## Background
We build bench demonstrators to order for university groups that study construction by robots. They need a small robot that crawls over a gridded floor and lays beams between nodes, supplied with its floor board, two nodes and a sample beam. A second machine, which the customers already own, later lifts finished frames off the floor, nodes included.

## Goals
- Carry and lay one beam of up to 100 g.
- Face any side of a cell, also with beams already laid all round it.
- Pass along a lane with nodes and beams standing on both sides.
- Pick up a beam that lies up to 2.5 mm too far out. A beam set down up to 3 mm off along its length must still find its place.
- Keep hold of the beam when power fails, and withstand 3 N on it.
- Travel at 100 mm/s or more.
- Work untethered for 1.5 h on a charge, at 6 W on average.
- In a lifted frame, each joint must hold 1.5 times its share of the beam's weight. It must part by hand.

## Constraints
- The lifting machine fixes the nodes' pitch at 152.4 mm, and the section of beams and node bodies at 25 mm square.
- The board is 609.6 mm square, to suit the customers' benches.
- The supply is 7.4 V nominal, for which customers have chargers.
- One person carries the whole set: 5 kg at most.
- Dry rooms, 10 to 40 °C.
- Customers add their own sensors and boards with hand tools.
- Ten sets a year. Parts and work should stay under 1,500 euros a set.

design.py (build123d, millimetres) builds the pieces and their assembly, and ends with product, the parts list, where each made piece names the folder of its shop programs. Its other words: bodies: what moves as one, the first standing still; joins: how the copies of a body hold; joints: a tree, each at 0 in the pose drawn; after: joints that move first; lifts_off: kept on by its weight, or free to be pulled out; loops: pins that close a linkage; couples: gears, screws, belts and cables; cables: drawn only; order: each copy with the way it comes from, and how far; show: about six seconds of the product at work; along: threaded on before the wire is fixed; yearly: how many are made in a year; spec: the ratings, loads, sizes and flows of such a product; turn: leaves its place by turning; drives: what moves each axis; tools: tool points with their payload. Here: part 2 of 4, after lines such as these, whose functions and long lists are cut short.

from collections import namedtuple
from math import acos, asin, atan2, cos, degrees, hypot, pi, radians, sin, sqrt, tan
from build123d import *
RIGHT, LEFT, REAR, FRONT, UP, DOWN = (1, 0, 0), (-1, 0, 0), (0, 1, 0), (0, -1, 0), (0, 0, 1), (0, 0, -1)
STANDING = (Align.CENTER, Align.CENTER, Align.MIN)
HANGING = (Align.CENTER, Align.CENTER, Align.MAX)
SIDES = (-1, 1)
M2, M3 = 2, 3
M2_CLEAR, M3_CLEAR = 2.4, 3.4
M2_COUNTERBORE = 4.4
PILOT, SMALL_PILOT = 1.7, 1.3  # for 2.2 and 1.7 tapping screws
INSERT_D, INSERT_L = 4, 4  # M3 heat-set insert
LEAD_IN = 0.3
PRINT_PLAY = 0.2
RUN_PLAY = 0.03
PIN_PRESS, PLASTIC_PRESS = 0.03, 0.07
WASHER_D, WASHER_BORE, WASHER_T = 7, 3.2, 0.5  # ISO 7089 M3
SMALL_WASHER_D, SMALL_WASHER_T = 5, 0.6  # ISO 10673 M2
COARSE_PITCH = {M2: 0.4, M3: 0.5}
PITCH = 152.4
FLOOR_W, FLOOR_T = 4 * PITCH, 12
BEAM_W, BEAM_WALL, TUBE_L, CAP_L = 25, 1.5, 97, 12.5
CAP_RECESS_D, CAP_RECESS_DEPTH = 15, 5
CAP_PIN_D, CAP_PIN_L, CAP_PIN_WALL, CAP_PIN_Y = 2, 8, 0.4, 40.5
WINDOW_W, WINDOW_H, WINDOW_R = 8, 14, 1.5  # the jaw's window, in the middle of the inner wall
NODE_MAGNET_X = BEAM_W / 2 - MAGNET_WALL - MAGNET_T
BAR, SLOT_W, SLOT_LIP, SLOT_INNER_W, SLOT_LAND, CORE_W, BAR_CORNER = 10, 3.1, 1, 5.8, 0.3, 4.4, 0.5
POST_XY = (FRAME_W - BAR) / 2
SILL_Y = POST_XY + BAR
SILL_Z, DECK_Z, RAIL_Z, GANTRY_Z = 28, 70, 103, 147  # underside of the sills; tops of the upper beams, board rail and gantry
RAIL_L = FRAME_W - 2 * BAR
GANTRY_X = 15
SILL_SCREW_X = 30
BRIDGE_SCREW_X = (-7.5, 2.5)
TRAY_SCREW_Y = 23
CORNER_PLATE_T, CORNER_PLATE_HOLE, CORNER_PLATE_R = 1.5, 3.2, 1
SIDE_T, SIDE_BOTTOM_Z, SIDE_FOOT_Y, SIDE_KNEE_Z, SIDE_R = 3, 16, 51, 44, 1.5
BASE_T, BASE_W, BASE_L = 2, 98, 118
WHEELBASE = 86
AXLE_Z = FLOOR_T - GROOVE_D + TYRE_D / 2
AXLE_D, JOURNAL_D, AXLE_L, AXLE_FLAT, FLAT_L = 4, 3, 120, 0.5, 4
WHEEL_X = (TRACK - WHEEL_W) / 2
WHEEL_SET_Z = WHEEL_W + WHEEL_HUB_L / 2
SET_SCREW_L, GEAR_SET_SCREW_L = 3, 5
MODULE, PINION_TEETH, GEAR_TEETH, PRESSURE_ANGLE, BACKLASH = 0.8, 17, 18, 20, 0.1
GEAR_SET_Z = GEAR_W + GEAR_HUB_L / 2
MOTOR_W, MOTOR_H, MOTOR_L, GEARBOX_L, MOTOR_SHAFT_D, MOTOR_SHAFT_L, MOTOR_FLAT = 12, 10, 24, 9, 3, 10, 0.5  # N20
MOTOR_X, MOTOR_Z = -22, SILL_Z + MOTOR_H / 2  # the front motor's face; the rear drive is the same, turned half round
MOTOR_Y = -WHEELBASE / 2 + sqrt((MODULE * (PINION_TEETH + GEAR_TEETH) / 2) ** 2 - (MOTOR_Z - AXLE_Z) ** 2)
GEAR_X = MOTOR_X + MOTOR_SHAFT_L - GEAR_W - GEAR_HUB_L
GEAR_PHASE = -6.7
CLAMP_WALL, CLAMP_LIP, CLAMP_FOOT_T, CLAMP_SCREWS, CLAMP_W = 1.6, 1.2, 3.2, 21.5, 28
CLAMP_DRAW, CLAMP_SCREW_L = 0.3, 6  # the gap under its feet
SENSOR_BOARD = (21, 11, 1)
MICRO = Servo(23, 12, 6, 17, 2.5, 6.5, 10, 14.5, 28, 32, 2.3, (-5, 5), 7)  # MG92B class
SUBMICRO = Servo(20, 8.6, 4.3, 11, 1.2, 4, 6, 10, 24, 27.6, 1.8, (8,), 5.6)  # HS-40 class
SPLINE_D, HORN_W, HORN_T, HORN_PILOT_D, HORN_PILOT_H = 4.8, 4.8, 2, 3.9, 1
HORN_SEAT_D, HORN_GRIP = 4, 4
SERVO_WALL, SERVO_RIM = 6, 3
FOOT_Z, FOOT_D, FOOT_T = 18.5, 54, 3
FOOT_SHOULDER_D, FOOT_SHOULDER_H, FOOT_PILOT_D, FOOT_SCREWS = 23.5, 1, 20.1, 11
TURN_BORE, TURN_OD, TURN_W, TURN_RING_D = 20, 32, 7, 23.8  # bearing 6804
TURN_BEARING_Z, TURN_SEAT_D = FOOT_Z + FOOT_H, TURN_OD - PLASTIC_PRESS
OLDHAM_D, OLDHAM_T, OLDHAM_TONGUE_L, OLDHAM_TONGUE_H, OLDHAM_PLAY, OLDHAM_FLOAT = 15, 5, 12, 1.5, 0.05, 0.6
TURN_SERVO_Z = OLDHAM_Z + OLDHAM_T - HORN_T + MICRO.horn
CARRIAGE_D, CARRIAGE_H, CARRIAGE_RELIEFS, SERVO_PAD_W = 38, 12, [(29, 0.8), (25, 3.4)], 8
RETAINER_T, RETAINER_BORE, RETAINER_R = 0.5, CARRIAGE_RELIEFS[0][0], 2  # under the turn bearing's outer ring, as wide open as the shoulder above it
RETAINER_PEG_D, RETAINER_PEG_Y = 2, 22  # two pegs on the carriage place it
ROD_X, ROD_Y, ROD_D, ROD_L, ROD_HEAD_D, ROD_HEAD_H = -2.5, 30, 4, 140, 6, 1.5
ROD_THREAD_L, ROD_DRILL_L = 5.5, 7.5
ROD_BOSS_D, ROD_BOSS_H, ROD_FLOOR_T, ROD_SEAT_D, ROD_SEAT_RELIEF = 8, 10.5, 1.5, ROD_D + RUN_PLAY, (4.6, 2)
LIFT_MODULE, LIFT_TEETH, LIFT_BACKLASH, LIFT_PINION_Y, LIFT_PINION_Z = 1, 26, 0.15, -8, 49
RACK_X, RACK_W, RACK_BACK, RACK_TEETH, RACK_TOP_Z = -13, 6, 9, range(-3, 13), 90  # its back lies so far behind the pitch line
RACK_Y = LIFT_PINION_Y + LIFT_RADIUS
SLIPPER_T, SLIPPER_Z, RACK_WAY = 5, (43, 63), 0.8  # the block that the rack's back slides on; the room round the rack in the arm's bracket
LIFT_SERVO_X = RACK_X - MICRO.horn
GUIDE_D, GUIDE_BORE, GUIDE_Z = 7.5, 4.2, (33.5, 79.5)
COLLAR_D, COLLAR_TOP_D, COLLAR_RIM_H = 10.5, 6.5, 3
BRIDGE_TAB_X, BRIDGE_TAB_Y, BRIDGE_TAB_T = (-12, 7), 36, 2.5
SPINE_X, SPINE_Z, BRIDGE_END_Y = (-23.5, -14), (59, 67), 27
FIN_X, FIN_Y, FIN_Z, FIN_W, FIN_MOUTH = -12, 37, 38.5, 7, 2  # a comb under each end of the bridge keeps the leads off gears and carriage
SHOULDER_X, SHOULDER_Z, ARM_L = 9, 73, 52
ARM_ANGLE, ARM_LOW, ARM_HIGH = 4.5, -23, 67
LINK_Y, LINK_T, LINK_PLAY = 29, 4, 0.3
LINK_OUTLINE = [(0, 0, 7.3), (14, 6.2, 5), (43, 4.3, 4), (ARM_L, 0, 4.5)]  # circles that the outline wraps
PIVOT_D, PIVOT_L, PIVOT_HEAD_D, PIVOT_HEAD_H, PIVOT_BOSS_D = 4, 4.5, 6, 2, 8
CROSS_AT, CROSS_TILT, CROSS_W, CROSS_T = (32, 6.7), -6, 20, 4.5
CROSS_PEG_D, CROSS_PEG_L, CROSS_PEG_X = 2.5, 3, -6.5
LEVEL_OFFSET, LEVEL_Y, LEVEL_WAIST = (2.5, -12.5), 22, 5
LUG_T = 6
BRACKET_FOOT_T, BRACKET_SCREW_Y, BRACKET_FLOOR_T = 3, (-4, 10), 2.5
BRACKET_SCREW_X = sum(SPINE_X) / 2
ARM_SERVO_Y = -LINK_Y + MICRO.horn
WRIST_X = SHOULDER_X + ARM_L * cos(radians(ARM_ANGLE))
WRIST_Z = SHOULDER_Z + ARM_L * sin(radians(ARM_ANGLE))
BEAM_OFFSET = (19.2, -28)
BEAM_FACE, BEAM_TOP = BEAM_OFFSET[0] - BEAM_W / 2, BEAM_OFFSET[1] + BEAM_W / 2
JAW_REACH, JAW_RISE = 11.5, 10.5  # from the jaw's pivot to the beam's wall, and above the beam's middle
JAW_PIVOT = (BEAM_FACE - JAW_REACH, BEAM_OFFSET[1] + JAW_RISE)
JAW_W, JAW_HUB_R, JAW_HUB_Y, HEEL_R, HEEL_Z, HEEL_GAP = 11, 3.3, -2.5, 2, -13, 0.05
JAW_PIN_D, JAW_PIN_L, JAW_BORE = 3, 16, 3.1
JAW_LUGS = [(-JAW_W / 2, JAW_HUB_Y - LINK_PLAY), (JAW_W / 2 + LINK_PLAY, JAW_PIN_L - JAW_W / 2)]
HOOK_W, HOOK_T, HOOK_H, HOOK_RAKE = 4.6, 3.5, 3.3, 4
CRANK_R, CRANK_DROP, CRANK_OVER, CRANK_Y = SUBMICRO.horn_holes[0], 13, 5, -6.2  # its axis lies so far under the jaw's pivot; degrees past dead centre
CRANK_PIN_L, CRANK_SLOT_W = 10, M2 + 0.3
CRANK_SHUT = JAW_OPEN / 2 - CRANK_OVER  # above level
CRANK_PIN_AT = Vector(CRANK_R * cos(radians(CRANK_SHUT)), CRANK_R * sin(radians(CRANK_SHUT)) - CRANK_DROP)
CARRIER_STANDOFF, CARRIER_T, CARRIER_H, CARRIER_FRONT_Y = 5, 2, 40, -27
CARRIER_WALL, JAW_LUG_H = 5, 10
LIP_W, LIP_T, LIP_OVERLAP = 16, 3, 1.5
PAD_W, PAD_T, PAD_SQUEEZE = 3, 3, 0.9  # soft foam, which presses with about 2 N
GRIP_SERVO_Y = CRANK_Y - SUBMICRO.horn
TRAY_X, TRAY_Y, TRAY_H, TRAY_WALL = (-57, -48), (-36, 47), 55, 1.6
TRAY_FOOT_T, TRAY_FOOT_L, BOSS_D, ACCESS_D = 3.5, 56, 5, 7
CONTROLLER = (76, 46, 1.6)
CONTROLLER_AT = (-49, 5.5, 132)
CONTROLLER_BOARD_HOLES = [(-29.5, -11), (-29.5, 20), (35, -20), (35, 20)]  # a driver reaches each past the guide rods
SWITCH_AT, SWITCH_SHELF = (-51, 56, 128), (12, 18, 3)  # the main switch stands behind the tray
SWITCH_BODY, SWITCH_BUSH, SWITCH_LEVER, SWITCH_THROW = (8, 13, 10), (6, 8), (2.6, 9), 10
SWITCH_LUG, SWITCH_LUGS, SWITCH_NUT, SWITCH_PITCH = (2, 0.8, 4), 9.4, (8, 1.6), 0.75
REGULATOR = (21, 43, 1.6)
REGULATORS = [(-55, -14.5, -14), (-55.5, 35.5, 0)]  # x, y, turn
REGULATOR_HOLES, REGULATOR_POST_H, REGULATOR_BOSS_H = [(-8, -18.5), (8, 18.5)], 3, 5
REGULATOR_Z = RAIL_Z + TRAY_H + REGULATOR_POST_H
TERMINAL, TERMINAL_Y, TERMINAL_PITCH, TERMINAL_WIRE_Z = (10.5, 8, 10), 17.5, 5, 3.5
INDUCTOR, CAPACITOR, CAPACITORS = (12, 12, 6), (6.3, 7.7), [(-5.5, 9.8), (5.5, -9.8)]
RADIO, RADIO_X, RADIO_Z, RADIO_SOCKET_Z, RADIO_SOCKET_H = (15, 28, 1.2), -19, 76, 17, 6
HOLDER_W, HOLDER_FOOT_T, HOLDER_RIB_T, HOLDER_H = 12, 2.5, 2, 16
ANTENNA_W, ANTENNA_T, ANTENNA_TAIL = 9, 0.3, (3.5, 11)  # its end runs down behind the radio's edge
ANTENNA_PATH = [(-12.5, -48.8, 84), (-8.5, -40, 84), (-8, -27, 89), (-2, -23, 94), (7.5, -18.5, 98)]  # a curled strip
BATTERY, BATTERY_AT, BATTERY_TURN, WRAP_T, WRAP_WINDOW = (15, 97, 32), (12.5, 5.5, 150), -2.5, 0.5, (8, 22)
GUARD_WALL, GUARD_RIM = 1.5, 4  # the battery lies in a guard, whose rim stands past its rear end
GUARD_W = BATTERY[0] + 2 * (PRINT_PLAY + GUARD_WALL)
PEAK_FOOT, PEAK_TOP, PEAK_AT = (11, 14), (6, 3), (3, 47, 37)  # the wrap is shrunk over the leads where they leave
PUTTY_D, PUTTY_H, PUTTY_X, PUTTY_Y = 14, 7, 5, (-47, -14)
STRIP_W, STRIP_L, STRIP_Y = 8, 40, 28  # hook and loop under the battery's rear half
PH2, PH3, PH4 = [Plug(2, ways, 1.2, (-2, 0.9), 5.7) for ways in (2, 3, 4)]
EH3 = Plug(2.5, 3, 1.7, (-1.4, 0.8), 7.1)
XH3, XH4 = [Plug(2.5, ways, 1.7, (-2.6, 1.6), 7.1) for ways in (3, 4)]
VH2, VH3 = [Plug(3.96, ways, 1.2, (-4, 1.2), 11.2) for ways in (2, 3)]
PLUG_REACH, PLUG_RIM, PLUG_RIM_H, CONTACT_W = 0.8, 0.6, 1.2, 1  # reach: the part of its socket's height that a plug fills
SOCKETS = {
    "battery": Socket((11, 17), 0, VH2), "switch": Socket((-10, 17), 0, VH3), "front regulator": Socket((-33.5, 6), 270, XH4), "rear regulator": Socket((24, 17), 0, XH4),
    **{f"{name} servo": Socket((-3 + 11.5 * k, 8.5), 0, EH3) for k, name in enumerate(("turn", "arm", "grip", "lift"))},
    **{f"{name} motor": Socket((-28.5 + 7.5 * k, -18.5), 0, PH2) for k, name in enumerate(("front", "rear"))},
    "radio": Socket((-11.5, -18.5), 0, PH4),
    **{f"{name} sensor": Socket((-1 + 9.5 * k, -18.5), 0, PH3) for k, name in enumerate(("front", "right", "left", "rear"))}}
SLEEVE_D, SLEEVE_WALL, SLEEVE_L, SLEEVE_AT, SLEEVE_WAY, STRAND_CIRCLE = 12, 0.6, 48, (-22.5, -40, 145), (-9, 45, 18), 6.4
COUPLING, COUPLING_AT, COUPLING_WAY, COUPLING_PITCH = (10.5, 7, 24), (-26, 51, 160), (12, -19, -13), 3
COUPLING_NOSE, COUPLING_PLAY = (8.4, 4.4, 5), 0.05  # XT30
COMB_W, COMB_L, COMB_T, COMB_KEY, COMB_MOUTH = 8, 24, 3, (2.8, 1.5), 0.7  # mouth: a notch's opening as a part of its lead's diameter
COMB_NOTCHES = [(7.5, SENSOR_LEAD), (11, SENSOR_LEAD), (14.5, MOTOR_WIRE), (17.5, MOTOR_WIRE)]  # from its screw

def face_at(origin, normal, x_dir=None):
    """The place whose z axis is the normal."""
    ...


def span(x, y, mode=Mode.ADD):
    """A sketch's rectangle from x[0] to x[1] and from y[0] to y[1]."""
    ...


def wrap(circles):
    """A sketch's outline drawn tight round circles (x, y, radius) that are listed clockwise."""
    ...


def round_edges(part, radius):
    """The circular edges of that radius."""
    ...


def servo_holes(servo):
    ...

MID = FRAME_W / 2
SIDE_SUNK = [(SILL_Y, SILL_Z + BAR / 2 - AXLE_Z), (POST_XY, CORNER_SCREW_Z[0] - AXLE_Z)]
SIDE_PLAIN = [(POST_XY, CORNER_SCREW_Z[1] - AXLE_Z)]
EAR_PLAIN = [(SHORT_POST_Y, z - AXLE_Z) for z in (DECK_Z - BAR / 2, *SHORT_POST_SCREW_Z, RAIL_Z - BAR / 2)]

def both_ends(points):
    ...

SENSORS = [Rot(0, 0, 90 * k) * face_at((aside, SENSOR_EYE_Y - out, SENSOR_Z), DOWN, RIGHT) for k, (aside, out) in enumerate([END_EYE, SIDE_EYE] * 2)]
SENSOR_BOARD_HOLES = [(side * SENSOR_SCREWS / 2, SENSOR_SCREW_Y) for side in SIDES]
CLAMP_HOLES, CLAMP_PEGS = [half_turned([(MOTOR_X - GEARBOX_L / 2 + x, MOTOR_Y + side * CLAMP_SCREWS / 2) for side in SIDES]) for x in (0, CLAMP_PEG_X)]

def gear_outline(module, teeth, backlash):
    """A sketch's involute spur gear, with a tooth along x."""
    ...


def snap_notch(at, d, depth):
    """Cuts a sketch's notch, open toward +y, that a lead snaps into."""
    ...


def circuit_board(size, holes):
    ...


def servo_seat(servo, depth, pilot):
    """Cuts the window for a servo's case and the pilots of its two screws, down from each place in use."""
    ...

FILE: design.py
def make_carriage():
    """Bearing housing, a bar with a seat for each rod, two pads for the turn servo, and the lift's rack."""
    pad_z, (front, rear) = TURN_SERVO_Z - MICRO.tab - TURN_BEARING_Z, servo_holes(MICRO)
    pitch, root_y, tip_y, flank = pi * LIFT_MODULE, RACK_Y + 1.25 * LIFT_MODULE, RACK_Y - LIFT_MODULE, tan(radians(PRESSURE_ANGLE))
    half_tooth = [(y, pitch / 4 - LIFT_BACKLASH / 2 + (y - RACK_Y) * flank) for y in (root_y, tip_y)]
    with BuildPart() as carriage:
        Cylinder(CARRIAGE_D / 2, CARRIAGE_H, align=STANDING)
        with BuildSketch():
            with Locations((ROD_X, 0)):
                SlotCenterToCenter(2 * ROD_Y, ROD_BOSS_D, rotation=90)
        extrude(amount=ROD_BOSS_H)
        with BuildSketch(Plane.XY.offset(pad_z)):
            span((-SERVO_PAD_W / 2, SERVO_PAD_W / 2), (front - SERVO_RIM, rear + SERVO_RIM))
        extrude(amount=TURN_W - pad_z)
        with BuildSketch(Plane.YZ.offset(RACK_X)):
            span((root_y, RACK_Y + RACK_BACK), (TURN_W, RACK_TOP_Z - TURN_BEARING_Z))
            with Locations([(0, LIFT_PINION_Z - TURN_BEARING_Z + (k + 0.5) * pitch) for k in RACK_TEETH]):
                Polygon(*half_tooth, *[(y, -z) for y, z in reversed(half_tooth)], align=None)
        extrude(amount=RACK_W)
        for d, depth in [(TURN_SEAT_D, 0), *CARRIAGE_RELIEFS]:
            Hole(d / 2, TURN_W + depth)
        chamfer(round_edges(carriage, TURN_SEAT_D / 2).sort_by(Axis.Z)[0], 2 * LEAD_IN)
        with Locations(face_at((0, 0, pad_z), UP, REAR)):
            servo_seat(MICRO, pad_z - CARRIAGE_H, PILOT)
        with BuildSketch():
            SlotCenterToCenter(2 * MICRO.horn_holes[1], HORN_W + 2 * OLDHAM_FLOAT)  # the horn's way in
            Circle(MICRO.nose + PRINT_PLAY / 2)
        extrude(amount=CARRIAGE_H, mode=Mode.SUBTRACT)
        with Locations([(ROD_X, side * ROD_Y) for side in SIDES]):
            Hole(M2_CLEAR / 2, ROD_BOSS_H)
            with Locations((0, 0, ROD_BOSS_H)):
                CounterSinkHole(ROD_SEAT_D / 2, ROD_SEAT_D / 2 + LEAD_IN, ROD_BOSS_H - ROD_FLOOR_T, 90)
            with Locations((0, 0, ROD_FLOOR_T)):
                Cylinder(ROD_SEAT_RELIEF[0] / 2, ROD_SEAT_RELIEF[1], align=STANDING, mode=Mode.SUBTRACT)  # the reamer's run-out
        with Locations([(ROD_X, side * RETAINER_PEG_Y) for side in SIDES]):
            Cylinder(RETAINER_PEG_D / 2, RETAINER_T, align=HANGING)
        chamfer(carriage.edges().group_by(Axis.Z)[0], LEAD_IN)
    return carriage.part


def make_bearing_retainer():
    """The rods' screws clamp it under the carriage; the drawn-up foot hangs on it by the turn bearing's outer ring."""
    with BuildPart() as retainer:
        with BuildSketch() as outline:
            Circle(CARRIAGE_D / 2)
            with Locations((ROD_X, 0)):
                SlotCenterToCenter(2 * ROD_Y, ROD_BOSS_D, rotation=90)
            fillet(outline.vertices().filter_by(lambda v: CARRIAGE_D / 4 < abs(v.Y) < CARRIAGE_D / 2), RETAINER_R)
        extrude(amount=RETAINER_T)
        Hole(RETAINER_BORE / 2)
        with Locations([(ROD_X, side * ROD_Y) for side in SIDES]):
            Hole(M2_CLEAR / 2)
        with Locations([(ROD_X, side * RETAINER_PEG_Y) for side in SIDES]):
            Hole(RETAINER_PEG_D / 2 + PRINT_PLAY)
    return retainer.part


def make_guide_rod():
    with BuildPart() as rod:
        Cylinder(ROD_D / 2, ROD_L, align=STANDING)
        chamfer(rod.faces().sort_by(Axis.Z)[0].edges(), LEAD_IN)
        with Locations((0, 0, ROD_L)):
            Cylinder(ROD_HEAD_D / 2, ROD_HEAD_H, align=HANGING)
        chamfer(round_edges(rod, ROD_HEAD_D / 2), LEAD_IN)
        Hole(M2 / 2, ROD_THREAD_L)
        Hole((M2 - COARSE_PITCH[M2]) / 2, ROD_DRILL_L)
    return rod.part


def make_lift_pinion():
    with BuildPart() as pinion:
        with BuildSketch():
            gear_outline(LIFT_MODULE, LIFT_TEETH, LIFT_BACKLASH)
        extrude(amount=RACK_W)
        with Locations(face_at((0, 0, 0), DOWN)):
            CounterSinkHole(HORN_SEAT_D / 2, HORN_SEAT_D / 2 + LEAD_IN, counter_sink_angle=90)
        with Locations([(0, y, RACK_W) for y in MICRO.horn_holes]):
            CounterBoreHole(M2_CLEAR / 2, M2_COUNTERBORE / 2, RACK_W - HORN_GRIP)
    return pinion.part


def dowel(d, length):
    with BuildPart() as pin:
        Cylinder(d / 2, length, align=STANDING)
        chamfer(pin.edges().filter_by(GeomType.CIRCLE), d / 10)
    return pin.part


def make_jaw_pin():
    return dowel(JAW_PIN_D, JAW_PIN_L)


def make_cap_pin():
    """A slotted spring pin, 2.3 across when free, as it sits squeezed in its hole."""
    with BuildPart() as pin:
        add(dowel(CAP_PIN_D, CAP_PIN_L))
        Hole(CAP_PIN_D / 2 - CAP_PIN_WALL)
        Box(CAP_PIN_D, CAP_PIN_WALL / 2, CAP_PIN_L, align=(Align.MIN, Align.CENTER, Align.MIN), mode=Mode.SUBTRACT)
    return pin.part


def make_bridge():
    """Lies between the upper beams, from their top faces: rod guides, hanger of the lift servo, slipper of the rack, seat of the arm."""
    low, high, inner = SPINE_Z[0] - DECK_Z, SPINE_Z[1] - DECK_Z, RAIL_L / 2 - PRINT_PLAY
    hanger_y = [LIFT_PINION_Y + y + side * SERVO_RIM for y, side in zip(servo_holes(MICRO), SIDES)]
    slipper_y, rods = RACK_Y + RACK_BACK + PRINT_PLAY, [(ROD_X, side * ROD_Y) for side in SIDES]
    with BuildPart() as bridge:
        with Locations(rods):
            Cylinder(COLLAR_D / 2, COLLAR_RIM_H, align=STANDING)
            with Locations((0, 0, COLLAR_RIM_H)):
                Cone(COLLAR_D / 2, COLLAR_TOP_D / 2, GUIDE_Z[1] - DECK_Z - COLLAR_RIM_H, align=STANDING)
        split(bisect_by=Plane.YZ.offset(ROD_X + GUIDE_D / 2), keep=Keep.BOTTOM)  # a flat that the arm's links pass
        with Locations(rods):
            Cylinder(GUIDE_D / 2, DECK_Z - GUIDE_Z[0], align=HANGING)
        with BuildSketch(Plane.XY.offset(low)):
            span(SPINE_X, (-inner, inner))
        extrude(amount=high - low)
        with BuildSketch(Plane.XY.offset(low)):
            for side in SIDES:
                span((SPINE_X[0], ROD_X), (side * BRIDGE_END_Y, side * inner))
                span((ROD_X, ROD_X + GUIDE_D / 2), (side * BRIDGE_TAB_Y, side * inner))
        extrude(amount=-low)
        chamfer(bridge.edges().filter_by(Axis.X).filter_by(lambda e: abs(e.center().Y) > inner - 0.1).group_by(Axis.Z)[0], 2 * LEAD_IN)
        with BuildSketch() as tabs:
            for side in SIDES:
                span(BRIDGE_TAB_X, (side * BRIDGE_TAB_Y, side * (MID - 0.5)))
            fillet(tabs.vertices(), 1.5)
        extrude(amount=BRIDGE_TAB_T)
        with BuildSketch(Plane.XZ.offset(-hanger_y[1])):
            span((LIFT_SERVO_X - SERVO_WALL, LIFT_SERVO_X), (LIFT_PINION_Z - DECK_Z - MICRO.width / 2 - SERVO_RIM, high))
            span((LIFT_SERVO_X, SPINE_X[0]), (high - SERVO_WALL, high))
        extrude(amount=hanger_y[1] - hanger_y[0])
        with BuildSketch(Plane.XY.offset(SLIPPER_Z[0] - DECK_Z)) as slipper:
            span((BRACKET_SCREW_X, RACK_X + RACK_W), (slipper_y, slipper_y + SLIPPER_T))
            chamfer(slipper.vertices().group_by(Axis.X)[-1], 2 * LEAD_IN)
        extrude(amount=SLIPPER_Z[1] - SLIPPER_Z[0])
        with BuildSketch(*[face_at((FIN_X, side * FIN_Y, FIN_Z - DECK_Z), (-side, 0, 0), UP) for side in SIDES]):
            span((COMB_NOTCHES[0][0] - COMB_T, SPINE_Z[0] - FIN_Z), (FIN_MOUTH - FIN_W, FIN_MOUTH))
            for z, d in COMB_NOTCHES:
                snap_notch((z, 0), d, FIN_W)
        extrude(amount=COMB_T / 2, both=True)
        with Locations(face_at((LIFT_SERVO_X, LIFT_PINION_Y, LIFT_PINION_Z - DECK_Z), RIGHT, REAR)):
            servo_seat(MICRO, SERVO_WALL, PILOT)
        with Locations([(x, y, GUIDE_Z[1] - DECK_Z) for x, y in rods]):
            CounterSinkHole(GUIDE_BORE / 2, GUIDE_BORE / 2 + LEAD_IN, counter_sink_angle=90)
        with Locations([(x, side * POST_XY) for x in BRIDGE_SCREW_X for side in SIDES]):
            Hole(M3_CLEAR / 2)
        with Locations([(BRACKET_SCREW_X, y, high) for y in BRACKET_SCREW_Y]):
            Hole(INSERT_D / 2, INSERT_L + 2)
    return bridge.part


# ---------------------------------------------------------------- arm and gripper

def insert_hole(at, way):
    with Locations(face_at(at, way)):
        Hole(INSERT_D / 2, INSERT_L + 1)


def make_arm_bracket():
    """From the shoulder's axis: a wall for the servo, a wall for the rear pivot and the levelling link, a floor that the rack passes, and a foot."""
    foot_x, foot_z = [x - SHOULDER_X for x in SPINE_X], SPINE_Z[1] - SHOULDER_Z
    rim, nose, lug_y = MICRO.width / 2 + SERVO_RIM, -servo_holes(MICRO)[0] + SERVO_RIM, LEVEL_Y - LINK_PLAY
    floor_z, heel, rack_x = -rim, foot_x[1] + PRINT_PLAY, RACK_X - SHOULDER_X
    with BuildPart() as bracket:
        with BuildSketch(Plane.XZ.offset(-ARM_SERVO_Y)) as wall:
            Polygon((foot_x[0], foot_z), (heel, foot_z), (heel, floor_z), (nose, floor_z), (nose, rim), (heel - 1.5, rim), (foot_x[0], foot_z + BRACKET_FOOT_T), align=None)
            fillet(wall.vertices().filter_by(lambda v: v.X > 0 or v.Y > 0), 2)
        extrude(amount=-SERVO_WALL)
        with BuildSketch(Plane.XZ.offset(-ARM_SERVO_Y)):
            span((foot_x[0], heel + BRACKET_FLOOR_T), (foot_z, foot_z + BRACKET_FOOT_T))
            span((heel, heel + BRACKET_FLOOR_T), (floor_z, foot_z))
            span((heel, PIVOT_BOSS_D / 2), (floor_z, floor_z + BRACKET_FLOOR_T))
        extrude(amount=ARM_SERVO_Y - lug_y)
        with BuildSketch(Plane.XZ.offset(-lug_y)):
            wrap([(0, 0, PIVOT_BOSS_D / 2 + 0.5), (*LEVEL_OFFSET, PIVOT_BOSS_D / 2)])
            wrap([(0, 0, PIVOT_BOSS_D / 2 + 0.5), (0, floor_z + 3.5, 3), (heel + 3.5, floor_z + 3.5, 3)])
        extrude(amount=LUG_T)
        with BuildSketch():
            span((rack_x - RACK_WAY, rack_x + RACK_W + RACK_WAY), (RACK_Y - LIFT_MODULE - RACK_WAY, RACK_Y + RACK_BACK + RACK_WAY))
        extrude(amount=floor_z, mode=Mode.SUBTRACT)
        with Locations(face_at((0, lug_y, 0), REAR)):
            Cylinder(PIVOT_BOSS_D / 2, LINK_Y - LINK_PLAY - lug_y, align=STANDING)
        with Locations(face_at((0, ARM_SERVO_Y, 0), FRONT, LEFT)):
            servo_seat(MICRO, SERVO_WALL, PILOT)
        insert_hole((0, LINK_Y - LINK_PLAY, 0), REAR)
        insert_hole((LEVEL_OFFSET[0], lug_y, LEVEL_OFFSET[1]), REAR)
        with Locations([(BRACKET_SCREW_X - SHOULDER_X, y) for y in BRACKET_SCREW_Y]):
            Hole(M3_CLEAR / 2)
    return bracket.part


CROSS_PEG_AT = (CROSS_AT[0] + CROSS_PEG_X * cos(radians(CROSS_TILT)), CROSS_AT[1] + CROSS_PEG_X * sin(radians(CROSS_TILT)))
LINK_HOLES = [((0, 0), PIVOT_D), ((ARM_L, 0), PIVOT_D), *[((0, y), M2_CLEAR) for y in MICRO.horn_holes], (CROSS_AT, M2_CLEAR), (CROSS_PEG_AT, CROSS_PEG_D)]


def make_arm_link():
    with BuildPart() as link:
        with BuildSketch():
            wrap(LINK_OUTLINE)
        extrude(amount=LINK_T)
        for at, d in LINK_HOLES:
            with Locations(at):
                Hole(d / 2)
    return link.part


def make_levelling_link():
    with BuildPart() as link:
        with BuildSketch() as outline:
            span((0, ARM_L), (-LEVEL_WAIST / 2, LEVEL_WAIST / 2))
            with Locations((0, 0), (ARM_L, 0)):
                Circle(PIVOT_BOSS_D / 2)
            fillet(outline.vertices().filter_by(lambda v: abs(v.Y) > 1), PIVOT_D)
        extrude(amount=LINK_T)
        with Locations((0, 0), (ARM_L, 0)):
            Hole(PIVOT_D / 2)
    return link.part


def make_cross_plate():
    with BuildPart() as plate:
        Box(CROSS_W, CROSS_T, 2 * LINK_Y)
        chamfer(plate.edges().filter_by(Axis.Z), LEAD_IN)
        with Locations((CROSS_PEG_X, 0)):
            Cylinder((CROSS_PEG_D - PRINT_PLAY) / 2, 2 * (LINK_Y + CROSS_PEG_L))
        chamfer(plate.faces().sort_by(Axis.Z)[0].edges() + plate.faces().sort_by(Axis.Z)[-1].edges(), LEAD_IN)
        with Locations(face_at((0, 0, LINK_Y), UP), face_at((0, 0, -LINK_Y), DOWN)):
            Hole(PILOT / 2, 7)
    return plate.part


def make_pivot_screw():
    with BuildPart() as pivot:
        Cylinder((PIVOT_D - RUN_PLAY) / 2, PIVOT_L, align=STANDING)
        Cylinder(M3 / 2, INSERT_L, align=HANGING)
        with Locations((0, 0, PIVOT_L)):
            Cylinder(PIVOT_HEAD_D / 2, PIVOT_HEAD_H, align=STANDING)
        chamfer(pivot.faces().sort_by(Axis.Z)[0].edges() + pivot.faces().sort_by(Axis.Z)[-1].edges(), LEAD_IN)
        hex_socket(2, PIVOT_L + PIVOT_HEAD_H, 1.5)
    return pivot.part


def make_gripper_carrier():
    """From the wrist's axis: a back plate that stands off the beam, the fixed lip, two lugs for the jaw, and the seat of the grip servo."""
    face, lug_y, end_y = BEAM_FACE - CARRIER_STANDOFF, LEVEL_Y - LINK_PLAY, LINK_Y - LINK_PLAY
    lip_z, back, wall_y = BEAM_TOP + PAD_T - PAD_SQUEEZE, JAW_PIVOT[0] - 3, GRIP_SERVO_Y + SUBMICRO.tab
    root_x, root_r = face - CARRIER_T / 2, CARRIER_T / 4
    with BuildPart() as carrier:
        with Locations(face_at((0, 0, 0), REAR)):
            Cylinder(PIVOT_BOSS_D / 2, 2 * end_y)
        with BuildSketch(Plane.YZ.offset(face)) as plate:
            span((CARRIER_FRONT_Y, lug_y), (-CARRIER_H, 0))
            fillet(plate.vertices().group_by(Axis.Y)[0].sort_by(Axis.X)[0], 3)
            span((wall_y + CARRIER_WALL, lug_y), (-CARRIER_H, BEAM_TOP), Mode.SUBTRACT)
        extrude(amount=-CARRIER_T)
        with BuildSketch(Plane.XZ):
            Polygon((face, lip_z), (BEAM_FACE + LIP_OVERLAP, lip_z), (BEAM_FACE + LIP_OVERLAP, lip_z + LIP_T / 2), (face, lip_z + 2 * LIP_T), align=None)
        extrude(amount=LIP_W / 2, both=True)
        with BuildSketch(Plane.XZ.offset(-lug_y)):
            wrap([(0, 0, PIVOT_BOSS_D / 2 - 1), (*LEVEL_OFFSET, PIVOT_BOSS_D / 2)])
        extrude(amount=LUG_T)
        for front, rear in JAW_LUGS:
            with BuildSketch(Plane.XZ.offset(-rear)):
                wrap([(*JAW_PIVOT, JAW_HUB_R), (root_x, BEAM_TOP + JAW_LUG_H, root_r), (root_x, BEAM_TOP + 2 * root_r, root_r)])
            extrude(amount=rear - front)
        with BuildSketch(Plane.XZ.offset(-wall_y)):
            Polygon((face, -CARRIER_H), (face, -PIVOT_BOSS_D / 2), (face - CARRIER_T, -PIVOT_BOSS_D / 2), (back, JAW_PIVOT[1] + 6), (back, -CARRIER_H), align=None)
        extrude(amount=-CARRIER_WALL)
        with Locations(face_at((JAW_PIVOT[0], wall_y, JAW_PIVOT[1] - CRANK_DROP), FRONT, UP)):
            servo_seat(SUBMICRO, CARRIER_WALL, SMALL_PILOT)
        for front, rear in JAW_LUGS:
            with Locations(face_at((JAW_PIVOT[0], rear, JAW_PIVOT[1]), REAR)):
                CounterSinkHole((JAW_PIN_D - PIN_PRESS) / 2, JAW_PIN_D / 2 + LEAD_IN, rear - front, 90)
        insert_hole((0, -end_y, 0), FRONT)
        insert_hole((0, end_y, 0), REAR)
        insert_hole((LEVEL_OFFSET[0], lug_y, LEVEL_OFFSET[1]), REAR)
    return carrier.part


def make_jaw():
    """From its pivot, shut: the hook lifts the window's edge and stands behind the wall; the wider heel bears on the wall's outside."""
    seat, wall, slot_start = WINDOW_H / 2 - JAW_RISE, JAW_REACH + BEAM_WALL, CRANK_DROP - CRANK_R
    root, tip = JAW_REACH - 2 * HEEL_R, wall + HOOK_RAKE
    with BuildPart() as jaw:
        with BuildSketch(Plane.XZ):
            wrap([(0, 0, JAW_HUB_R), (JAW_REACH - HEEL_R - 1, seat - HEEL_R, HEEL_R), (JAW_REACH - HEEL_R - HEEL_GAP, HEEL_Z, HEEL_R)])
        extrude(amount=JAW_W / 2, both=True)
        with BuildSketch(Plane.XZ):
            Polygon((root, seat), (root, seat - HOOK_T), (wall + 1.5, seat - HOOK_T), (tip + 1, seat + 0.5), (tip + 1, seat + HOOK_H), (tip, seat + HOOK_H), (wall, seat), align=None)
        extrude(amount=HOOK_W / 2, both=True)
        with Locations(face_at((0, JAW_HUB_Y, 0), FRONT)):
            Cylinder(slot_start, JAW_W, align=STANDING, mode=Mode.SUBTRACT)  # room for the front lug
        with BuildSketch(Plane.XZ):
            SlotArc(Edge.make_line(CRANK_PIN_AT.normalized() * slot_start, CRANK_PIN_AT), CRANK_SLOT_W)
        extrude(amount=JAW_W / 2, both=True, mode=Mode.SUBTRACT)
        with Locations(face_at((0, JAW_W / 2, 0), REAR)):
            CounterSinkHole(JAW_BORE / 2, JAW_BORE / 2 + LEAD_IN, counter_sink_angle=90)
    return jaw.part


def make_crank_pin():
    """ISO 2342 M2: a plain shank, slotted at its end; its short thread fills the horn."""
    with BuildPart() as pin:
        add(dowel(M2, CRANK_PIN_L))
        with Locations((0, 0, CRANK_PIN_L)):
            Box(M2, 0.4, 0.8, align=HANGING, mode=Mode.SUBTRACT)
    return pin.part


def make_grip_pad():
    with BuildPart() as pad:
        Box(PAD_W, LIP_W, PAD_T, align=STANDING)
    return pad.part


# ---------------------------------------------------------------- boards and supply

def make_board_tray():
    """From the middle of the rail's top: an upright tray for the controller, with a shelf for each regulator and one for the main switch."""
    (left, right), shelf_z = [x + POST_XY for x in TRAY_X], SWITCH_AT[2] - SWITCH_SHELF[2] - RAIL_Z
    shelves = [Location((x + POST_XY, y, TRAY_H), (0, 0, turn)) for x, y, turn in REGULATORS]
    board = face_at((CONTROLLER_AT[0] + POST_XY, CONTROLLER_AT[1], CONTROLLER_AT[2] - RAIL_Z), RIGHT, REAR)
    with BuildPart() as tray:
        with BuildSketch(Plane.YZ.offset(left)):
            span(TRAY_Y, (0, TRAY_H))
        extrude(amount=right - left)
        with BuildSketch(Plane.YZ.offset(left + TRAY_WALL)):
            span((TRAY_Y[0] + TRAY_WALL, TRAY_Y[1] - TRAY_WALL), (TRAY_FOOT_T, TRAY_H - TRAY_WALL))
        extrude(amount=right - left, mode=Mode.SUBTRACT)
        with BuildSketch():
            span((right, BAR / 2), (-TRAY_FOOT_L / 2, TRAY_FOOT_L / 2))
        extrude(amount=TRAY_FOOT_T)
        with Locations(board), Locations(CONTROLLER_BOARD_HOLES):
            Cylinder(BOSS_D / 2, CONTROLLER_AT[0] - TRAY_X[0] - TRAY_WALL, align=HANGING)
            Hole(PILOT / 2, 6)
        with Locations(shelves):
            Box(REGULATOR[0] - 1, REGULATOR[1] - 1, TRAY_WALL, align=HANGING)
            with Locations([(x, y, REGULATOR_POST_H) for x, y in REGULATOR_HOLES]):
                Cylinder(BOSS_D / 2, REGULATOR_BOSS_H, align=HANGING)
                Hole(PILOT / 2, REGULATOR_BOSS_H)
        with Locations((SWITCH_AT[0] + POST_XY, SWITCH_AT[1], SWITCH_AT[2] - RAIL_Z)):
            Box(*SWITCH_SHELF, align=HANGING)
            Hole((SWITCH_BUSH[0] + PRINT_PLAY) / 2, SWITCH_SHELF[2])
        with BuildSketch(Plane.YZ.offset(left)):
            Polygon((TRAY_Y[1], shelf_z), (TRAY_Y[1], shelf_z - SWITCH_SHELF[1]), (TRAY_Y[1] + SWITCH_SHELF[1], shelf_z), align=None)
        extrude(amount=TRAY_WALL)
        with Locations([(0, side * TRAY_SCREW_Y, TRAY_FOOT_T) for side in SIDES]):
            Hole(M3_CLEAR / 2, TRAY_FOOT_T)
            with Locations((0, 0, TRAY_H - TRAY_FOOT_T)):
                Hole(ACCESS_D / 2, TRAY_WALL)
    return tray.part


def make_main_switch():
    """From the shoulder of its bush; the lever stands at off."""
    with BuildPart() as switch:
        Box(*SWITCH_BODY, align=HANGING)
        Cylinder(SWITCH_BUSH[0] / 2, SWITCH_BUSH[1], align=STANDING)
        with Locations(Location((0, 0, SWITCH_BUSH[1] - 1), (-SWITCH_THROW, 0, 0))):
            Cylinder(SWITCH_LEVER[0] / 2, SWITCH_LEVER[1], align=STANDING)
        fillet(switch.faces().sort_by(Axis.Z)[-1].edges(), 1)
        with Locations([(0, side * SWITCH_LUGS / 2, -SWITCH_BODY[2]) for side in SIDES]):
            Box(*SWITCH_LUG, align=HANGING)
    return switch.part


def make_regulator_board():
    return circuit_board(REGULATOR, REGULATOR_HOLES)


def make_regulator_terminal():
    """A two-pole screw terminal; the wires enter from +y."""
    with BuildPart() as terminal:
        Box(*TERMINAL, align=STANDING)
        chamfer(terminal.faces().sort_by(Axis.Z)[-1].edges().filter_by(Axis.X), 1.5)
        for side in SIDES:
            with Locations((side * TERMINAL_PITCH / 2, 0, TERMINAL[2])):
                Hole(1.6, 1.5)
                Box(3, 0.6, 2.1, align=HANGING, mode=Mode.SUBTRACT)  # the slot of its screw
            with Locations(face_at((side * TERMINAL_PITCH / 2, TERMINAL[1] / 2, TERMINAL_WIRE_Z), REAR)):
                Hole(1.4, 4)
    return terminal.part


def make_regulator_coil():
    with BuildPart() as coil:
        with BuildSketch():
            RectangleRounded(INDUCTOR[0], INDUCTOR[1], 2.5)
        extrude(amount=INDUCTOR[2])
    return coil.part


def make_regulator_capacitor():
    with BuildPart() as can:
        Cylinder(CAPACITOR[0] / 2, CAPACITOR[1], align=STANDING)
        fillet(can.faces().sort_by(Axis.Z)[-1].edges(), 0.5)
    return can.part


def make_radio():
    """Upright, its parts toward -y and its socket toward +y."""
    with BuildPart() as radio:
        Box(RADIO[0], RADIO[2], RADIO[1], align=(Align.CENTER, Align.MAX, Align.MIN))
        with BuildSketch(Plane.XZ.offset(RADIO[2])):
            with Locations((0, 7)):
                Rectangle(5, 5)
            with Locations((0, 15)):
                SlotOverall(11, 3.5)
        extrude(amount=1)
        with BuildSketch(Plane.XZ):
            with Locations((0, RADIO_SOCKET_Z)):
                Rectangle(10, 4.5)
        extrude(amount=-RADIO_SOCKET_H)
    return radio.part


def make_radio_holder():
    back = -BAR / 2 + RADIO[2]
    with BuildPart() as holder:
        Box(HOLDER_W, BAR, HOLDER_FOOT_T, align=STANDING)
        with BuildSketch(Plane.YZ.offset(-HOLDER_W / 2), Plane.YZ.offset(HOLDER_W / 2 - HOLDER_RIB_T)):
            Polygon((-BAR / 2, 0), (BAR / 2, 0), (BAR / 2, HOLDER_FOOT_T), (back + 2, HOLDER_H), (back, HOLDER_H), (back, RADIO_Z - DECK_Z), (-BAR / 2, RADIO_Z - DECK_Z), align=None)
        extrude(amount=HOLDER_RIB_T)
        Hole(M3_CLEAR / 2)
    return holder.part


def make_antenna():
    with BuildPart() as antenna:
        path = [Vector(p) - Vector(ANTENNA_PATH[0]) for p in ANTENNA_PATH]
        for at in path:
            with BuildSketch(Plane(origin=at, x_dir=(1, 0, 0), z_dir=REAR)):
                Rectangle(ANTENNA_T * 2, ANTENNA_W)
        loft(ruled=True)
        with Locations((-ANTENNA_T, 0, 0)):
            Box(ANTENNA_TAIL[0], 2 * ANTENNA_T, ANTENNA_TAIL[1], align=(Align.MIN, Align.MIN, Align.MAX))
    return antenna.part


def make_battery_cells():
    with BuildPart() as cells:
        with Locations((0, 0, BATTERY[2] / 2)):
            Box(*[size - 2 * WRAP_T for size in BATTERY])
        fillet(cells.edges().filter_by(Axis.Y), 2 - WRAP_T)
    return cells.part


def make_battery_wrap():
    with BuildPart() as sleeve:
        Box(*BATTERY, align=STANDING)
        fillet(sleeve.edges().filter_by(Axis.Y), 2)
        for size, at in ((PEAK_FOOT, (0, (BATTERY[1] - PEAK_FOOT[1]) / 2, BATTERY[2])), (PEAK_TOP, PEAK_AT)):
            with BuildSketch(Plane(origin=at)):
                RectangleRounded(*size, 1)
        loft()
        add(make_battery_cells(), mode=Mode.SUBTRACT)
        with BuildSketch(Plane.XZ):
            with Locations((0, BATTERY[2] / 2)):
                RectangleRounded(*WRAP_WINDOW, 3.5)
        extrude(amount=BATTERY[1], both=True, mode=Mode.SUBTRACT)
    return sleeve.part


def make_battery_guard():
    """From the battery's underside: a shell that the battery slides into from the rear, where its leads leave."""
    height, front, rear = BATTERY[2] + 2 * PRINT_PLAY, -BATTERY[1] / 2 - PRINT_PLAY, BATTERY[1] / 2 + GUARD_RIM
    inner, peak = GUARD_W / 2 - GUARD_WALL, PEAK_FOOT[0] / 2 + 2 * PRINT_PLAY
    with BuildPart() as guard:
        with BuildSketch(Plane.XY.offset(-GUARD_WALL)):
            span((-GUARD_W / 2, GUARD_W / 2), (front - GUARD_WALL, rear))
        extrude(amount=height + 2 * GUARD_WALL)
        fillet(guard.edges().filter_by(Axis.Y), GUARD_WALL)
        with BuildSketch():
            span((-inner, inner), (front, rear + GUARD_WALL))
        extrude(amount=height, mode=Mode.SUBTRACT)
        with BuildSketch(Plane.XY.offset(height)):
            span((-peak, peak), (BATTERY[1] / 2 - PEAK_FOOT[1] - 2 * PRINT_PLAY, rear + GUARD_WALL))
        extrude(amount=GUARD_WALL, mode=Mode.SUBTRACT)
    return guard.part


def make_putty():
    """A pad pressed between the gantry beam and the battery's guard; it bulges up beside the guard."""
    with BuildPart() as putty:
        Cylinder(PUTTY_D / 2, PUTTY_H, align=STANDING)
        fillet(putty.faces().sort_by(Axis.Z)[-1].edges(), PUTTY_H / 2)
        with Locations((GUARD_W / 2 - PUTTY_X, 0, BATTERY_AT[2] - GANTRY_Z)):
            Box(GUARD_W, BATTERY[1], BATTERY[2], align=(Align.MAX, Align.CENTER, Align.MIN), mode=Mode.SUBTRACT)
    return putty.part


def make_battery_strip():
    with BuildPart() as strip:
        Box(STRIP_W, STRIP_L, BATTERY_AT[2] - GANTRY_Z, align=STANDING)
    return strip.part


def make_cable_comb():
    """Keyed into the side beam's slot; the leads snap into its notches, which take a pull off their soldered ends."""
    with BuildPart() as comb:
        with BuildSketch() as outline:
            span((-COMB_W / 2, COMB_L - COMB_W / 2), (-COMB_W / 2, COMB_W / 2))
            fillet(outline.vertices(), 1)
            for x, d in COMB_NOTCHES:
                snap_notch((x, 0), d, COMB_W)
        extrude(amount=COMB_T)
        Box(COMB_KEY[0], COMB_W, COMB_KEY[1], align=HANGING)
        Hole(M3_CLEAR / 2)
    return comb.part


def plug_housing(plug):
    """From the top of its socket; the contacts lie off its middle, so that it goes in one way only."""
    half = plug.pitch * (plug.ways - 1) / 2 + plug.end
    with BuildPart() as housing:
        with BuildSketch():
            span((-half, half), plug.across)
        extrude(amount=-PLUG_REACH * plug.height)
        chamfer(housing.faces().sort_by(Axis.Z)[0].edges(), LEAD_IN / 2)
        with BuildSketch():
            span((-half - PLUG_RIM, half + PLUG_RIM), (plug.across[0] - PLUG_RIM, plug.across[1] + PLUG_RIM))
        extrude(amount=PLUG_RIM_H)
        with GridLocations(plug.pitch, 0, plug.ways, 1):
            Box(CONTACT_W, CONTACT_W, plug.height, align=HANGING, mode=Mode.SUBTRACT)
    return housing.part


def make_motor_plug():
    return plug_housing(PH2)

def make_sensor_plug():
    return plug_housing(PH3)


def make_radio_plug():
    return plug_housing(PH4)


def make_servo_plug():
    return plug_housing(EH3)


def make_regulator_plug():
    return plug_housing(XH4)


def make_battery_plug():
    return plug_housing(VH2)


def make_switch_plug():
    return plug_housing(VH3)


def make_balance_plug():
    return plug_housing(XH3)


def coupling_half():
    """One half of the XT30 pair, under a black shrink sleeve of its own; from the face where the two part."""
    with BuildPart() as half:
        with BuildSketch():
            SlotOverall(*COUPLING[:2])
        extrude(amount=COUPLING[2] / 2)
        fillet(half.edges().group_by(Axis.Z)[-1], 1.5)
        fillet(half.edges().group_by(Axis.Z)[0], 0.5)
    return half.part


def make_battery_coupling():
    """The pack's half: its live contacts lie in the nose."""
    with BuildPart() as socket:
        add(coupling_half())
        with BuildSketch():
            SlotOverall(*COUPLING_NOSE[:2])
        extrude(amount=-COUPLING_NOSE[2])
    return socket.part


def make_coupling_plug():
    with BuildPart() as plug:
        add(coupling_half())
        with BuildSketch():
            SlotOverall(*[size + COUPLING_PLAY for size in COUPLING_NOSE[:2]])
        extrude(amount=COUPLING_NOSE[2] + COUPLING_PLAY, mode=Mode.SUBTRACT)
    return plug.part


def make_sleeve():
    with BuildPart() as sleeve:
        Cylinder(SLEEVE_D / 2, SLEEVE_L, align=STANDING)
        Hole(SLEEVE_D / 2 - SLEEVE_WALL)
    return sleeve.part


# ---------------------------------------------------------------- screws and inserts

def hex_socket(across, top, depth):
    with BuildSketch(Plane.XY.offset(top)) as socket:
        RegularPolygon(across / 2, 6, major_radius=False)
    extrude(socket.sketch, amount=-depth, mode=Mode.SUBTRACT)


def button_screw(length):
    """ISO 7380 M3."""
    with BuildPart() as screw:
        with BuildSketch(Plane.XZ):
            with BuildLine():
                Polyline((1.15, 1.65), (0, 1.65), (0, -length), (1.15, -length), (M3 / 2, 0.35 - length), (M3 / 2, 0), (2.85, 0), (2.85, 0.25))
                RadiusArc((2.85, 0.25), (1.15, 1.65), -3)
            make_face()
        revolve(axis=Axis.Z)
        hex_socket(1.9, 1.65, 1)
    return screw.part


def pan_screw(d, length, head_d, head_h, point=0.24):
    """ISO 7045, or a tapping screw with its long point."""
    with BuildPart() as screw:
        with BuildSketch(Plane.XZ) as half:
            Polygon((0, -length), (max(d / 2 - point, 0.2), -length), (d / 2, point - length), (d / 2, 0), (head_d / 2, 0), (head_d / 2, head_h), (0, head_h), align=None)
            fillet(half.vertices().group_by(Axis.Y)[-1].sort_by(Axis.X)[-1], head_h / 2)
        revolve(axis=Axis.Z)
        with Locations((0, 0, head_h)), PolarLocations(0, 2, angular_range=180):
            Box(head_d / 2, d / 4, head_h / 2, align=HANGING, mode=Mode.SUBTRACT)
    return screw.part


def make_frame_screw():
    return button_screw(10)


def make_post_screw():
    return button_screw(16)


def make_bracket_screw():
    return button_screw(8)


def sunk_screw(length):
    """ISO 10642 M3."""
    with BuildPart() as screw:
        with BuildSketch(Plane.XZ):
            Polygon((0, -length), (1.2, -length), (M3 / 2, 0.3 - length), (M3 / 2, -1.86), (3.36, 0), (0, 0), align=None)
        revolve(axis=Axis.Z)
        hex_socket(2, 0, 1.2)
    return screw.part


def make_sunk_screw():
    return sunk_screw(10)


def make_foot_screw():
    return sunk_screw(8)


def make_horn_screw():
    return pan_screw(M2, 6, 4, 1.6)


def make_rod_screw():
    return pan_screw(M2, 6, 4, 1.6)


def make_clamp_screw():
    """ISO 4762 M2 x 6 with a captive washer, which spreads its load on the nylon."""
    with BuildPart() as screw:
        with Locations((0, 0, SMALL_WASHER_T)):
            Cylinder(M2 / 2, CLAMP_SCREW_L, align=HANGING)
            Cylinder(3.8 / 2, M2, align=STANDING)
        chamfer(screw.faces().sort_by(Axis.Z)[0].edges() + screw.faces().sort_by(Axis.Z)[-1].edges(), 0.2)
        Cylinder(SMALL_WASHER_D / 2, SMALL_WASHER_T, align=STANDING)
        hex_socket(1.5, SMALL_WASHER_T + M2, 1.1)
    return screw.part


def make_sensor_screw():
    return pan_screw(M2, 12, 4, 1.6)


def make_board_screw():
    return pan_screw(2.2, 6.5, 4.2, 1.8, 1.76)


def make_servo_screw():
    return pan_screw(2.2, 8, 4.2, 1.8, 1.76)


def make_cross_plate_screw():
    return pan_screw(2.2, 9.5, 4.2, 1.8, 1.76)


def make_grip_servo_screw():
    return pan_screw(1.7, 5, 3.2, 1.4, 1.36)


def set_screw(length):
    """ISO 4026 M2."""
    with BuildPart() as screw:
        Cylinder(M2 / 2, length, align=HANGING)
        chamfer(screw.faces().sort_by(Axis.Z)[0].edges(), 0.24)
        hex_socket(0.9, 0, 0.8)
    return screw.part


def make_set_screw():
    return set_screw(SET_SCREW_L)


def make_gear_set_screw():
    return set_screw(GEAR_SET_SCREW_L)


def make_washer():
    with BuildPart() as washer:
        Cylinder(WASHER_D / 2, WASHER_T, align=STANDING)
        Hole(WASHER_BORE / 2)
    return washer.part


def hex_nut(across, height, d):
    with BuildPart() as nut:
        with BuildSketch():
            RegularPolygon(across / 2, 6, major_radius=False)
        extrude(amount=height)
        Hole(d / 2)
    return nut.part


def make_nut():
    """ISO 4032 M3."""
    return hex_nut(5.5, 2.4, M3)


def make_switch_nut():
    return hex_nut(*SWITCH_NUT, SWITCH_BUSH[0])


def make_insert():
    with BuildPart() as insert:
        Cylinder(INSERT_D / 2, INSERT_L, align=HANGING)
        Hole(M3 / 2)
    return insert.part


# ---------------------------------------------------------------- places

HALF_TURNS = [Rot(0, 0, 0), Rot(0, 0, 180)]
AXLES = [turn * face_at((0, -WHEELBASE / 2, AXLE_Z), RIGHT, DOWN) for turn in HALF_TURNS]
MOTORS = [turn * face_at((MOTOR_X, MOTOR_Y, MOTOR_Z), RIGHT, UP) for turn in HALF_TURNS]
MOTOR_SHAFTS = [motor * Rot(0, 0, GEAR_PHASE) for motor in MOTORS]
AXLE_GEARS = [axle * Pos(0, 0, GEAR_X) for axle in AXLES]
PINIONS = [shaft * Pos(0, 0, GEAR_X - MOTOR_X) for shaft in MOTOR_SHAFTS]
AXLE_ENDS = [axle * flip for axle in AXLES for flip in (Rot(0, 0, 0), Rot(180, 0, 0))]
WHEELS = [end * Pos(0, 0, WHEEL_X) for end in AXLE_ENDS]
BEARINGS = [end * Pos(0, 0, MID) for end in AXLE_ENDS]

LIFT_SERVO = face_at((LIFT_SERVO_X, LIFT_PINION_Y, LIFT_PINION_Z), RIGHT, REAR)
LIFT_PINION = LIFT_SERVO * Pos(0, 0, MICRO.horn)
TURN_SERVO = face_at((0, 0, TURN_SERVO_Z), DOWN, REAR)
ARM_SERVO = face_at((SHOULDER_X, ARM_SERVO_Y, SHOULDER_Z), FRONT, LEFT)
SERVO_OUTPUTS = [LIFT_SERVO, TURN_SERVO, ARM_SERVO * Rot(0, 0, ARM_ANGLE)]
WRIST = Pos(WRIST_X, 0, WRIST_Z)
JAW = WRIST * Pos(JAW_PIVOT[0], 0, JAW_PIVOT[1])
GRIP_SERVO = JAW * face_at((0, GRIP_SERVO_Y, -CRANK_DROP), REAR, UP)
GRIP_CRANK = GRIP_SERVO * Rot(0, 0, -CRANK_SHUT)
CRANK_PIN = GRIP_CRANK * Pos(0, CRANK_R, SUBMICRO.horn - HORN_T)
ARM = face_at((SHOULDER_X, 0, SHOULDER_Z), FRONT, RIGHT) * Rot(0, 0, ARM_ANGLE)
LEVEL_SHIFT = Pos(LEVEL_OFFSET[0], 0, LEVEL_OFFSET[1])
CROSS = ARM * Pos(*CROSS_AT) * Rot(0, 0, CROSS_TILT)
BEAM = WRIST * Pos(BEAM_OFFSET[0], 0, BEAM_OFFSET[1])
CAPS = [BEAM * turn * face_at((0, -TUBE_L / 2, 0), FRONT, RIGHT) for turn in HALF_TURNS]
NODES = [Pos(PITCH / 2, side * PITCH / 2, FLOOR_T + BEAM_W / 2) for side in SIDES]
CAP_MAGNETS = [cap * face_at((0, 0, CAP_L - CAP_RECESS_DEPTH), DOWN) for cap in CAPS]
NODE_MAGNETS = [node * Rot(0, 0, turn) * face_at((NODE_MAGNET_X, 0, 0), RIGHT) for node in NODES for turn in range(0, 360, 90)]
SWITCH = Pos(*SWITCH_AT) * Pos(0, 0, -SWITCH_SHELF[2])
CONTROLLER_PLACE = face_at(CONTROLLER_AT, RIGHT, REAR)
REGULATOR_PLACES = [Location((x, y, REGULATOR_Z), (0, 0, turn)) for x, y, turn in REGULATORS]
TERMINALS = [module * turn * Pos(0, TERMINAL_Y, REGULATOR[2]) for module in REGULATOR_PLACES for turn in HALF_TURNS]
BATTERY_PLACE = Location(BATTERY_AT, (0, 0, BATTERY_TURN)) * Pos(0, 0, GUARD_WALL)
PLUGS = {name: CONTROLLER_PLACE * Location((*socket.at, CONTROLLER[2] + socket.plug.height), (0, 0, socket.turn)) for name, socket in SOCKETS.items()}
SLEEVE = face_at(SLEEVE_AT, SLEEVE_WAY, Vector(SLEEVE_WAY).cross(Vector(UP)))
COUPLING_PLACE = face_at(COUPLING_AT, COUPLING_WAY, Vector(UP).cross(Vector(COUPLING_WAY))) * Pos(0, 0, COUPLING[2] / 2)
RADIO_PLACE = Pos(RADIO_X, -MID + RADIO[2], RADIO_Z)
RADIO_PLUG = RADIO_PLACE * face_at((0, RADIO_SOCKET_H, RADIO_SOCKET_Z), REAR)
COMBS = [Pos(-POST_XY, side * TRAY_SCREW_Y, DECK_Z) for side in SIDES]
CORNER_PLATES = [face_at((GANTRY_X, -MID - BAR, SILL_Z + BAR / 2), FRONT, RIGHT), face_at((GANTRY_X, MID + BAR, SILL_Z + BAR / 2), REAR, UP),
                 face_at((GANTRY_X + BAR / 2, -SILL_Y, GANTRY_Z - BAR / 2), RIGHT, DOWN), face_at((GANTRY_X + BAR / 2, SILL_Y, GANTRY_Z - BAR / 2), RIGHT, FRONT)]


def on_side(side, points):
    return [face_at((side * (MID + SIDE_T), u, v + AXLE_Z), (side, 0, 0)) for u, v in both_ends(points)]


def on_plate(plate, holes):
    return [plate * Pos(u * BAR, v * BAR, CORNER_PLATE_T) for u, v in holes]


def on_tabs(place, servo):
    return [place * Pos(x, 0, servo.tab) for x in servo_holes(servo)]


def on_horn(place, servo):
    return [place * Pos(0, y, servo.horn + HORN_GRIP) for y in servo.horn_holes]


def set_screw_at(hub, z, flat, length=SET_SCREW_L):
    return hub * face_at((flat + length, 0, z), RIGHT)


# Fasteners by size, and in each size by the joint that they make. Threads in metal get medium threadlocker; the gears' set screws have a nylon patch.
PIVOT_Y, LEVEL_PIVOT_Y = LINK_Y - LINK_PLAY, LEVEL_Y - LINK_PLAY
PIVOTS = {
    "shoulder": [face_at((SHOULDER_X, PIVOT_Y, SHOULDER_Z), REAR)],
    "level top": [LEVEL_SHIFT * face_at((SHOULDER_X, LEVEL_PIVOT_Y, SHOULDER_Z), REAR)],
    "wrist front": [WRIST * face_at((0, -PIVOT_Y, 0), FRONT)],
    "wrist rear": [WRIST * face_at((0, PIVOT_Y, 0), REAR)],
    "level end": [LEVEL_SHIFT * WRIST * face_at((0, LEVEL_PIVOT_Y, 0), REAR)],
}
# A washer carries a head's load past the lips of the slot
WASHERS = {"posts": [Pos(u * POST_XY, v * POST_XY, DECK_Z) for u in SIDES for v in SIDES], "sills": [Pos(SILL_SCREW_X, side * SILL_Y, SILL_Z + BAR) for side in SIDES]}
FASTENERS = {
    "Frame screw": {
        "base": [face_at((-SILL_SCREW_X, side * SILL_Y, SILL_Z - BASE_T), DOWN) for side in SIDES],
        "left posts": on_side(-1, SIDE_PLAIN),
        "front post": on_side(1, SIDE_PLAIN)[:1],
        "rear post": on_side(1, SIDE_PLAIN)[1:],
        "side beam": on_side(-1, EAR_PLAIN[:1]),
        "short posts": on_side(-1, EAR_PLAIN[1:3]),
        "rail": on_side(-1, EAR_PLAIN[3:]),
        "bridge": [Pos(x, side * POST_XY, DECK_Z + BRIDGE_TAB_T) for x in BRIDGE_SCREW_X for side in SIDES],
        "tray": [Pos(-POST_XY, side * TRAY_SCREW_Y, RAIL_Z + TRAY_FOOT_T) for side in SIDES],
        "combs": [comb * Pos(0, 0, COMB_T) for comb in COMBS],
        "radio": [Pos(RADIO_X, -POST_XY, DECK_Z + HOLDER_FOOT_T)],
        "front plate": on_plate(CORNER_PLATES[0], [(0, 0), (1, 0), (2, 0), (0, 2)]),
        "rear plate": on_plate(CORNER_PLATES[1], [(0, 0), (0, 1), (0, 2), (1, 0), (2, 0)]),
        "gantry": [place for plate in CORNER_PLATES[2:] for place in on_plate(plate, [(0, 0), (2, 0), (0, 2)])]},
    "Washer": WASHERS,
    "Post screw": {joint: [washer * Pos(0, 0, WASHER_T) for washer in washers] for joint, washers in WASHERS.items()},
    "Nut": {"sills": [face_at((SILL_SCREW_X, side * SILL_Y, SILL_Z - BASE_T), DOWN) for side in SIDES]},
    "Sunk screw": {
        "left sills": on_side(-1, SIDE_SUNK[:1]),
        "right sills": on_side(1, SIDE_SUNK[:1]),
        "left posts": on_side(-1, SIDE_SUNK[1:]),
        "front post": on_side(1, SIDE_SUNK[1:])[:1],
        "rear post": on_side(1, SIDE_SUNK[1:])[1:]},
    "Foot screw": {"foot": [face_at((side * FOOT_SCREWS / 2, 0, FOOT_Z), DOWN) for side in SIDES]},
    "Rod screw": {"rods": [face_at((ROD_X, side * ROD_Y, TURN_BEARING_Z - RETAINER_T), DOWN) for side in SIDES]},
    "Bracket screw": {"arm": [Pos(BRACKET_SCREW_X, y, SPINE_Z[1] + BRACKET_FOOT_T) for y in BRACKET_SCREW_Y]},
    "Clamp screw": {"motors": [Pos(x, y, SILL_Z + CLAMP_FOOT_T) for x, y in CLAMP_HOLES]},
    "Sensor screw": {"sensors": [sensor * Pos(x, y, SENSOR_BOARD[2]) for sensor in SENSORS for x, y in SENSOR_BOARD_HOLES]},
    "Horn screw": {"lift": on_horn(SERVO_OUTPUTS[0], MICRO), "arm": on_horn(SERVO_OUTPUTS[2], MICRO)},
    "Servo screw": {
        "lift": on_tabs(LIFT_SERVO, MICRO),
        "turn": [TURN_SERVO * face_at((x, 0, 0), DOWN) for x in servo_holes(MICRO)],
        "arm": on_tabs(ARM_SERVO, MICRO)},
    "Board screw": {
        "controller": [CONTROLLER_PLACE * Pos(x, y, CONTROLLER[2]) for x, y in CONTROLLER_BOARD_HOLES],
        "regulators": [module * Pos(x, y, REGULATOR[2]) for module in REGULATOR_PLACES for x, y in REGULATOR_HOLES]},
    "Cross plate screw": {"front": [CROSS * face_at((0, 0, LINK_Y + LINK_T), UP)], "rear": [CROSS * face_at((0, 0, -LINK_Y - LINK_T), DOWN)]},
    "Grip servo screw": {"grip": [GRIP_SERVO * face_at((x, 0, 0), DOWN) for x in servo_holes(SUBMICRO)]},
    "Set screw": {
        **{f"pinion {k + 1}": [set_screw_at(hub, GEAR_SET_Z, MOTOR_SHAFT_D / 2 - MOTOR_FLAT)] for k, hub in enumerate(PINIONS)},
        **{f"wheels {k + 1}": [set_screw_at(hub, WHEEL_SET_Z, JOURNAL_D / 2 - AXLE_FLAT) for hub in WHEELS[2 * k:2 * k + 2]] for k in range(2)}},
    "Gear set screw": {f"gear {k + 1}": [set_screw_at(hub, GEAR_SET_Z, AXLE_D / 2 - AXLE_FLAT, GEAR_SET_SCREW_L)] for k, hub in enumerate(AXLE_GEARS)},
    "Pivot screw": PIVOTS,
    "Insert": {**PIVOTS, "bridge": [Pos(BRACKET_SCREW_X, y, SPINE_Z[1]) for y in BRACKET_SCREW_Y]},
}
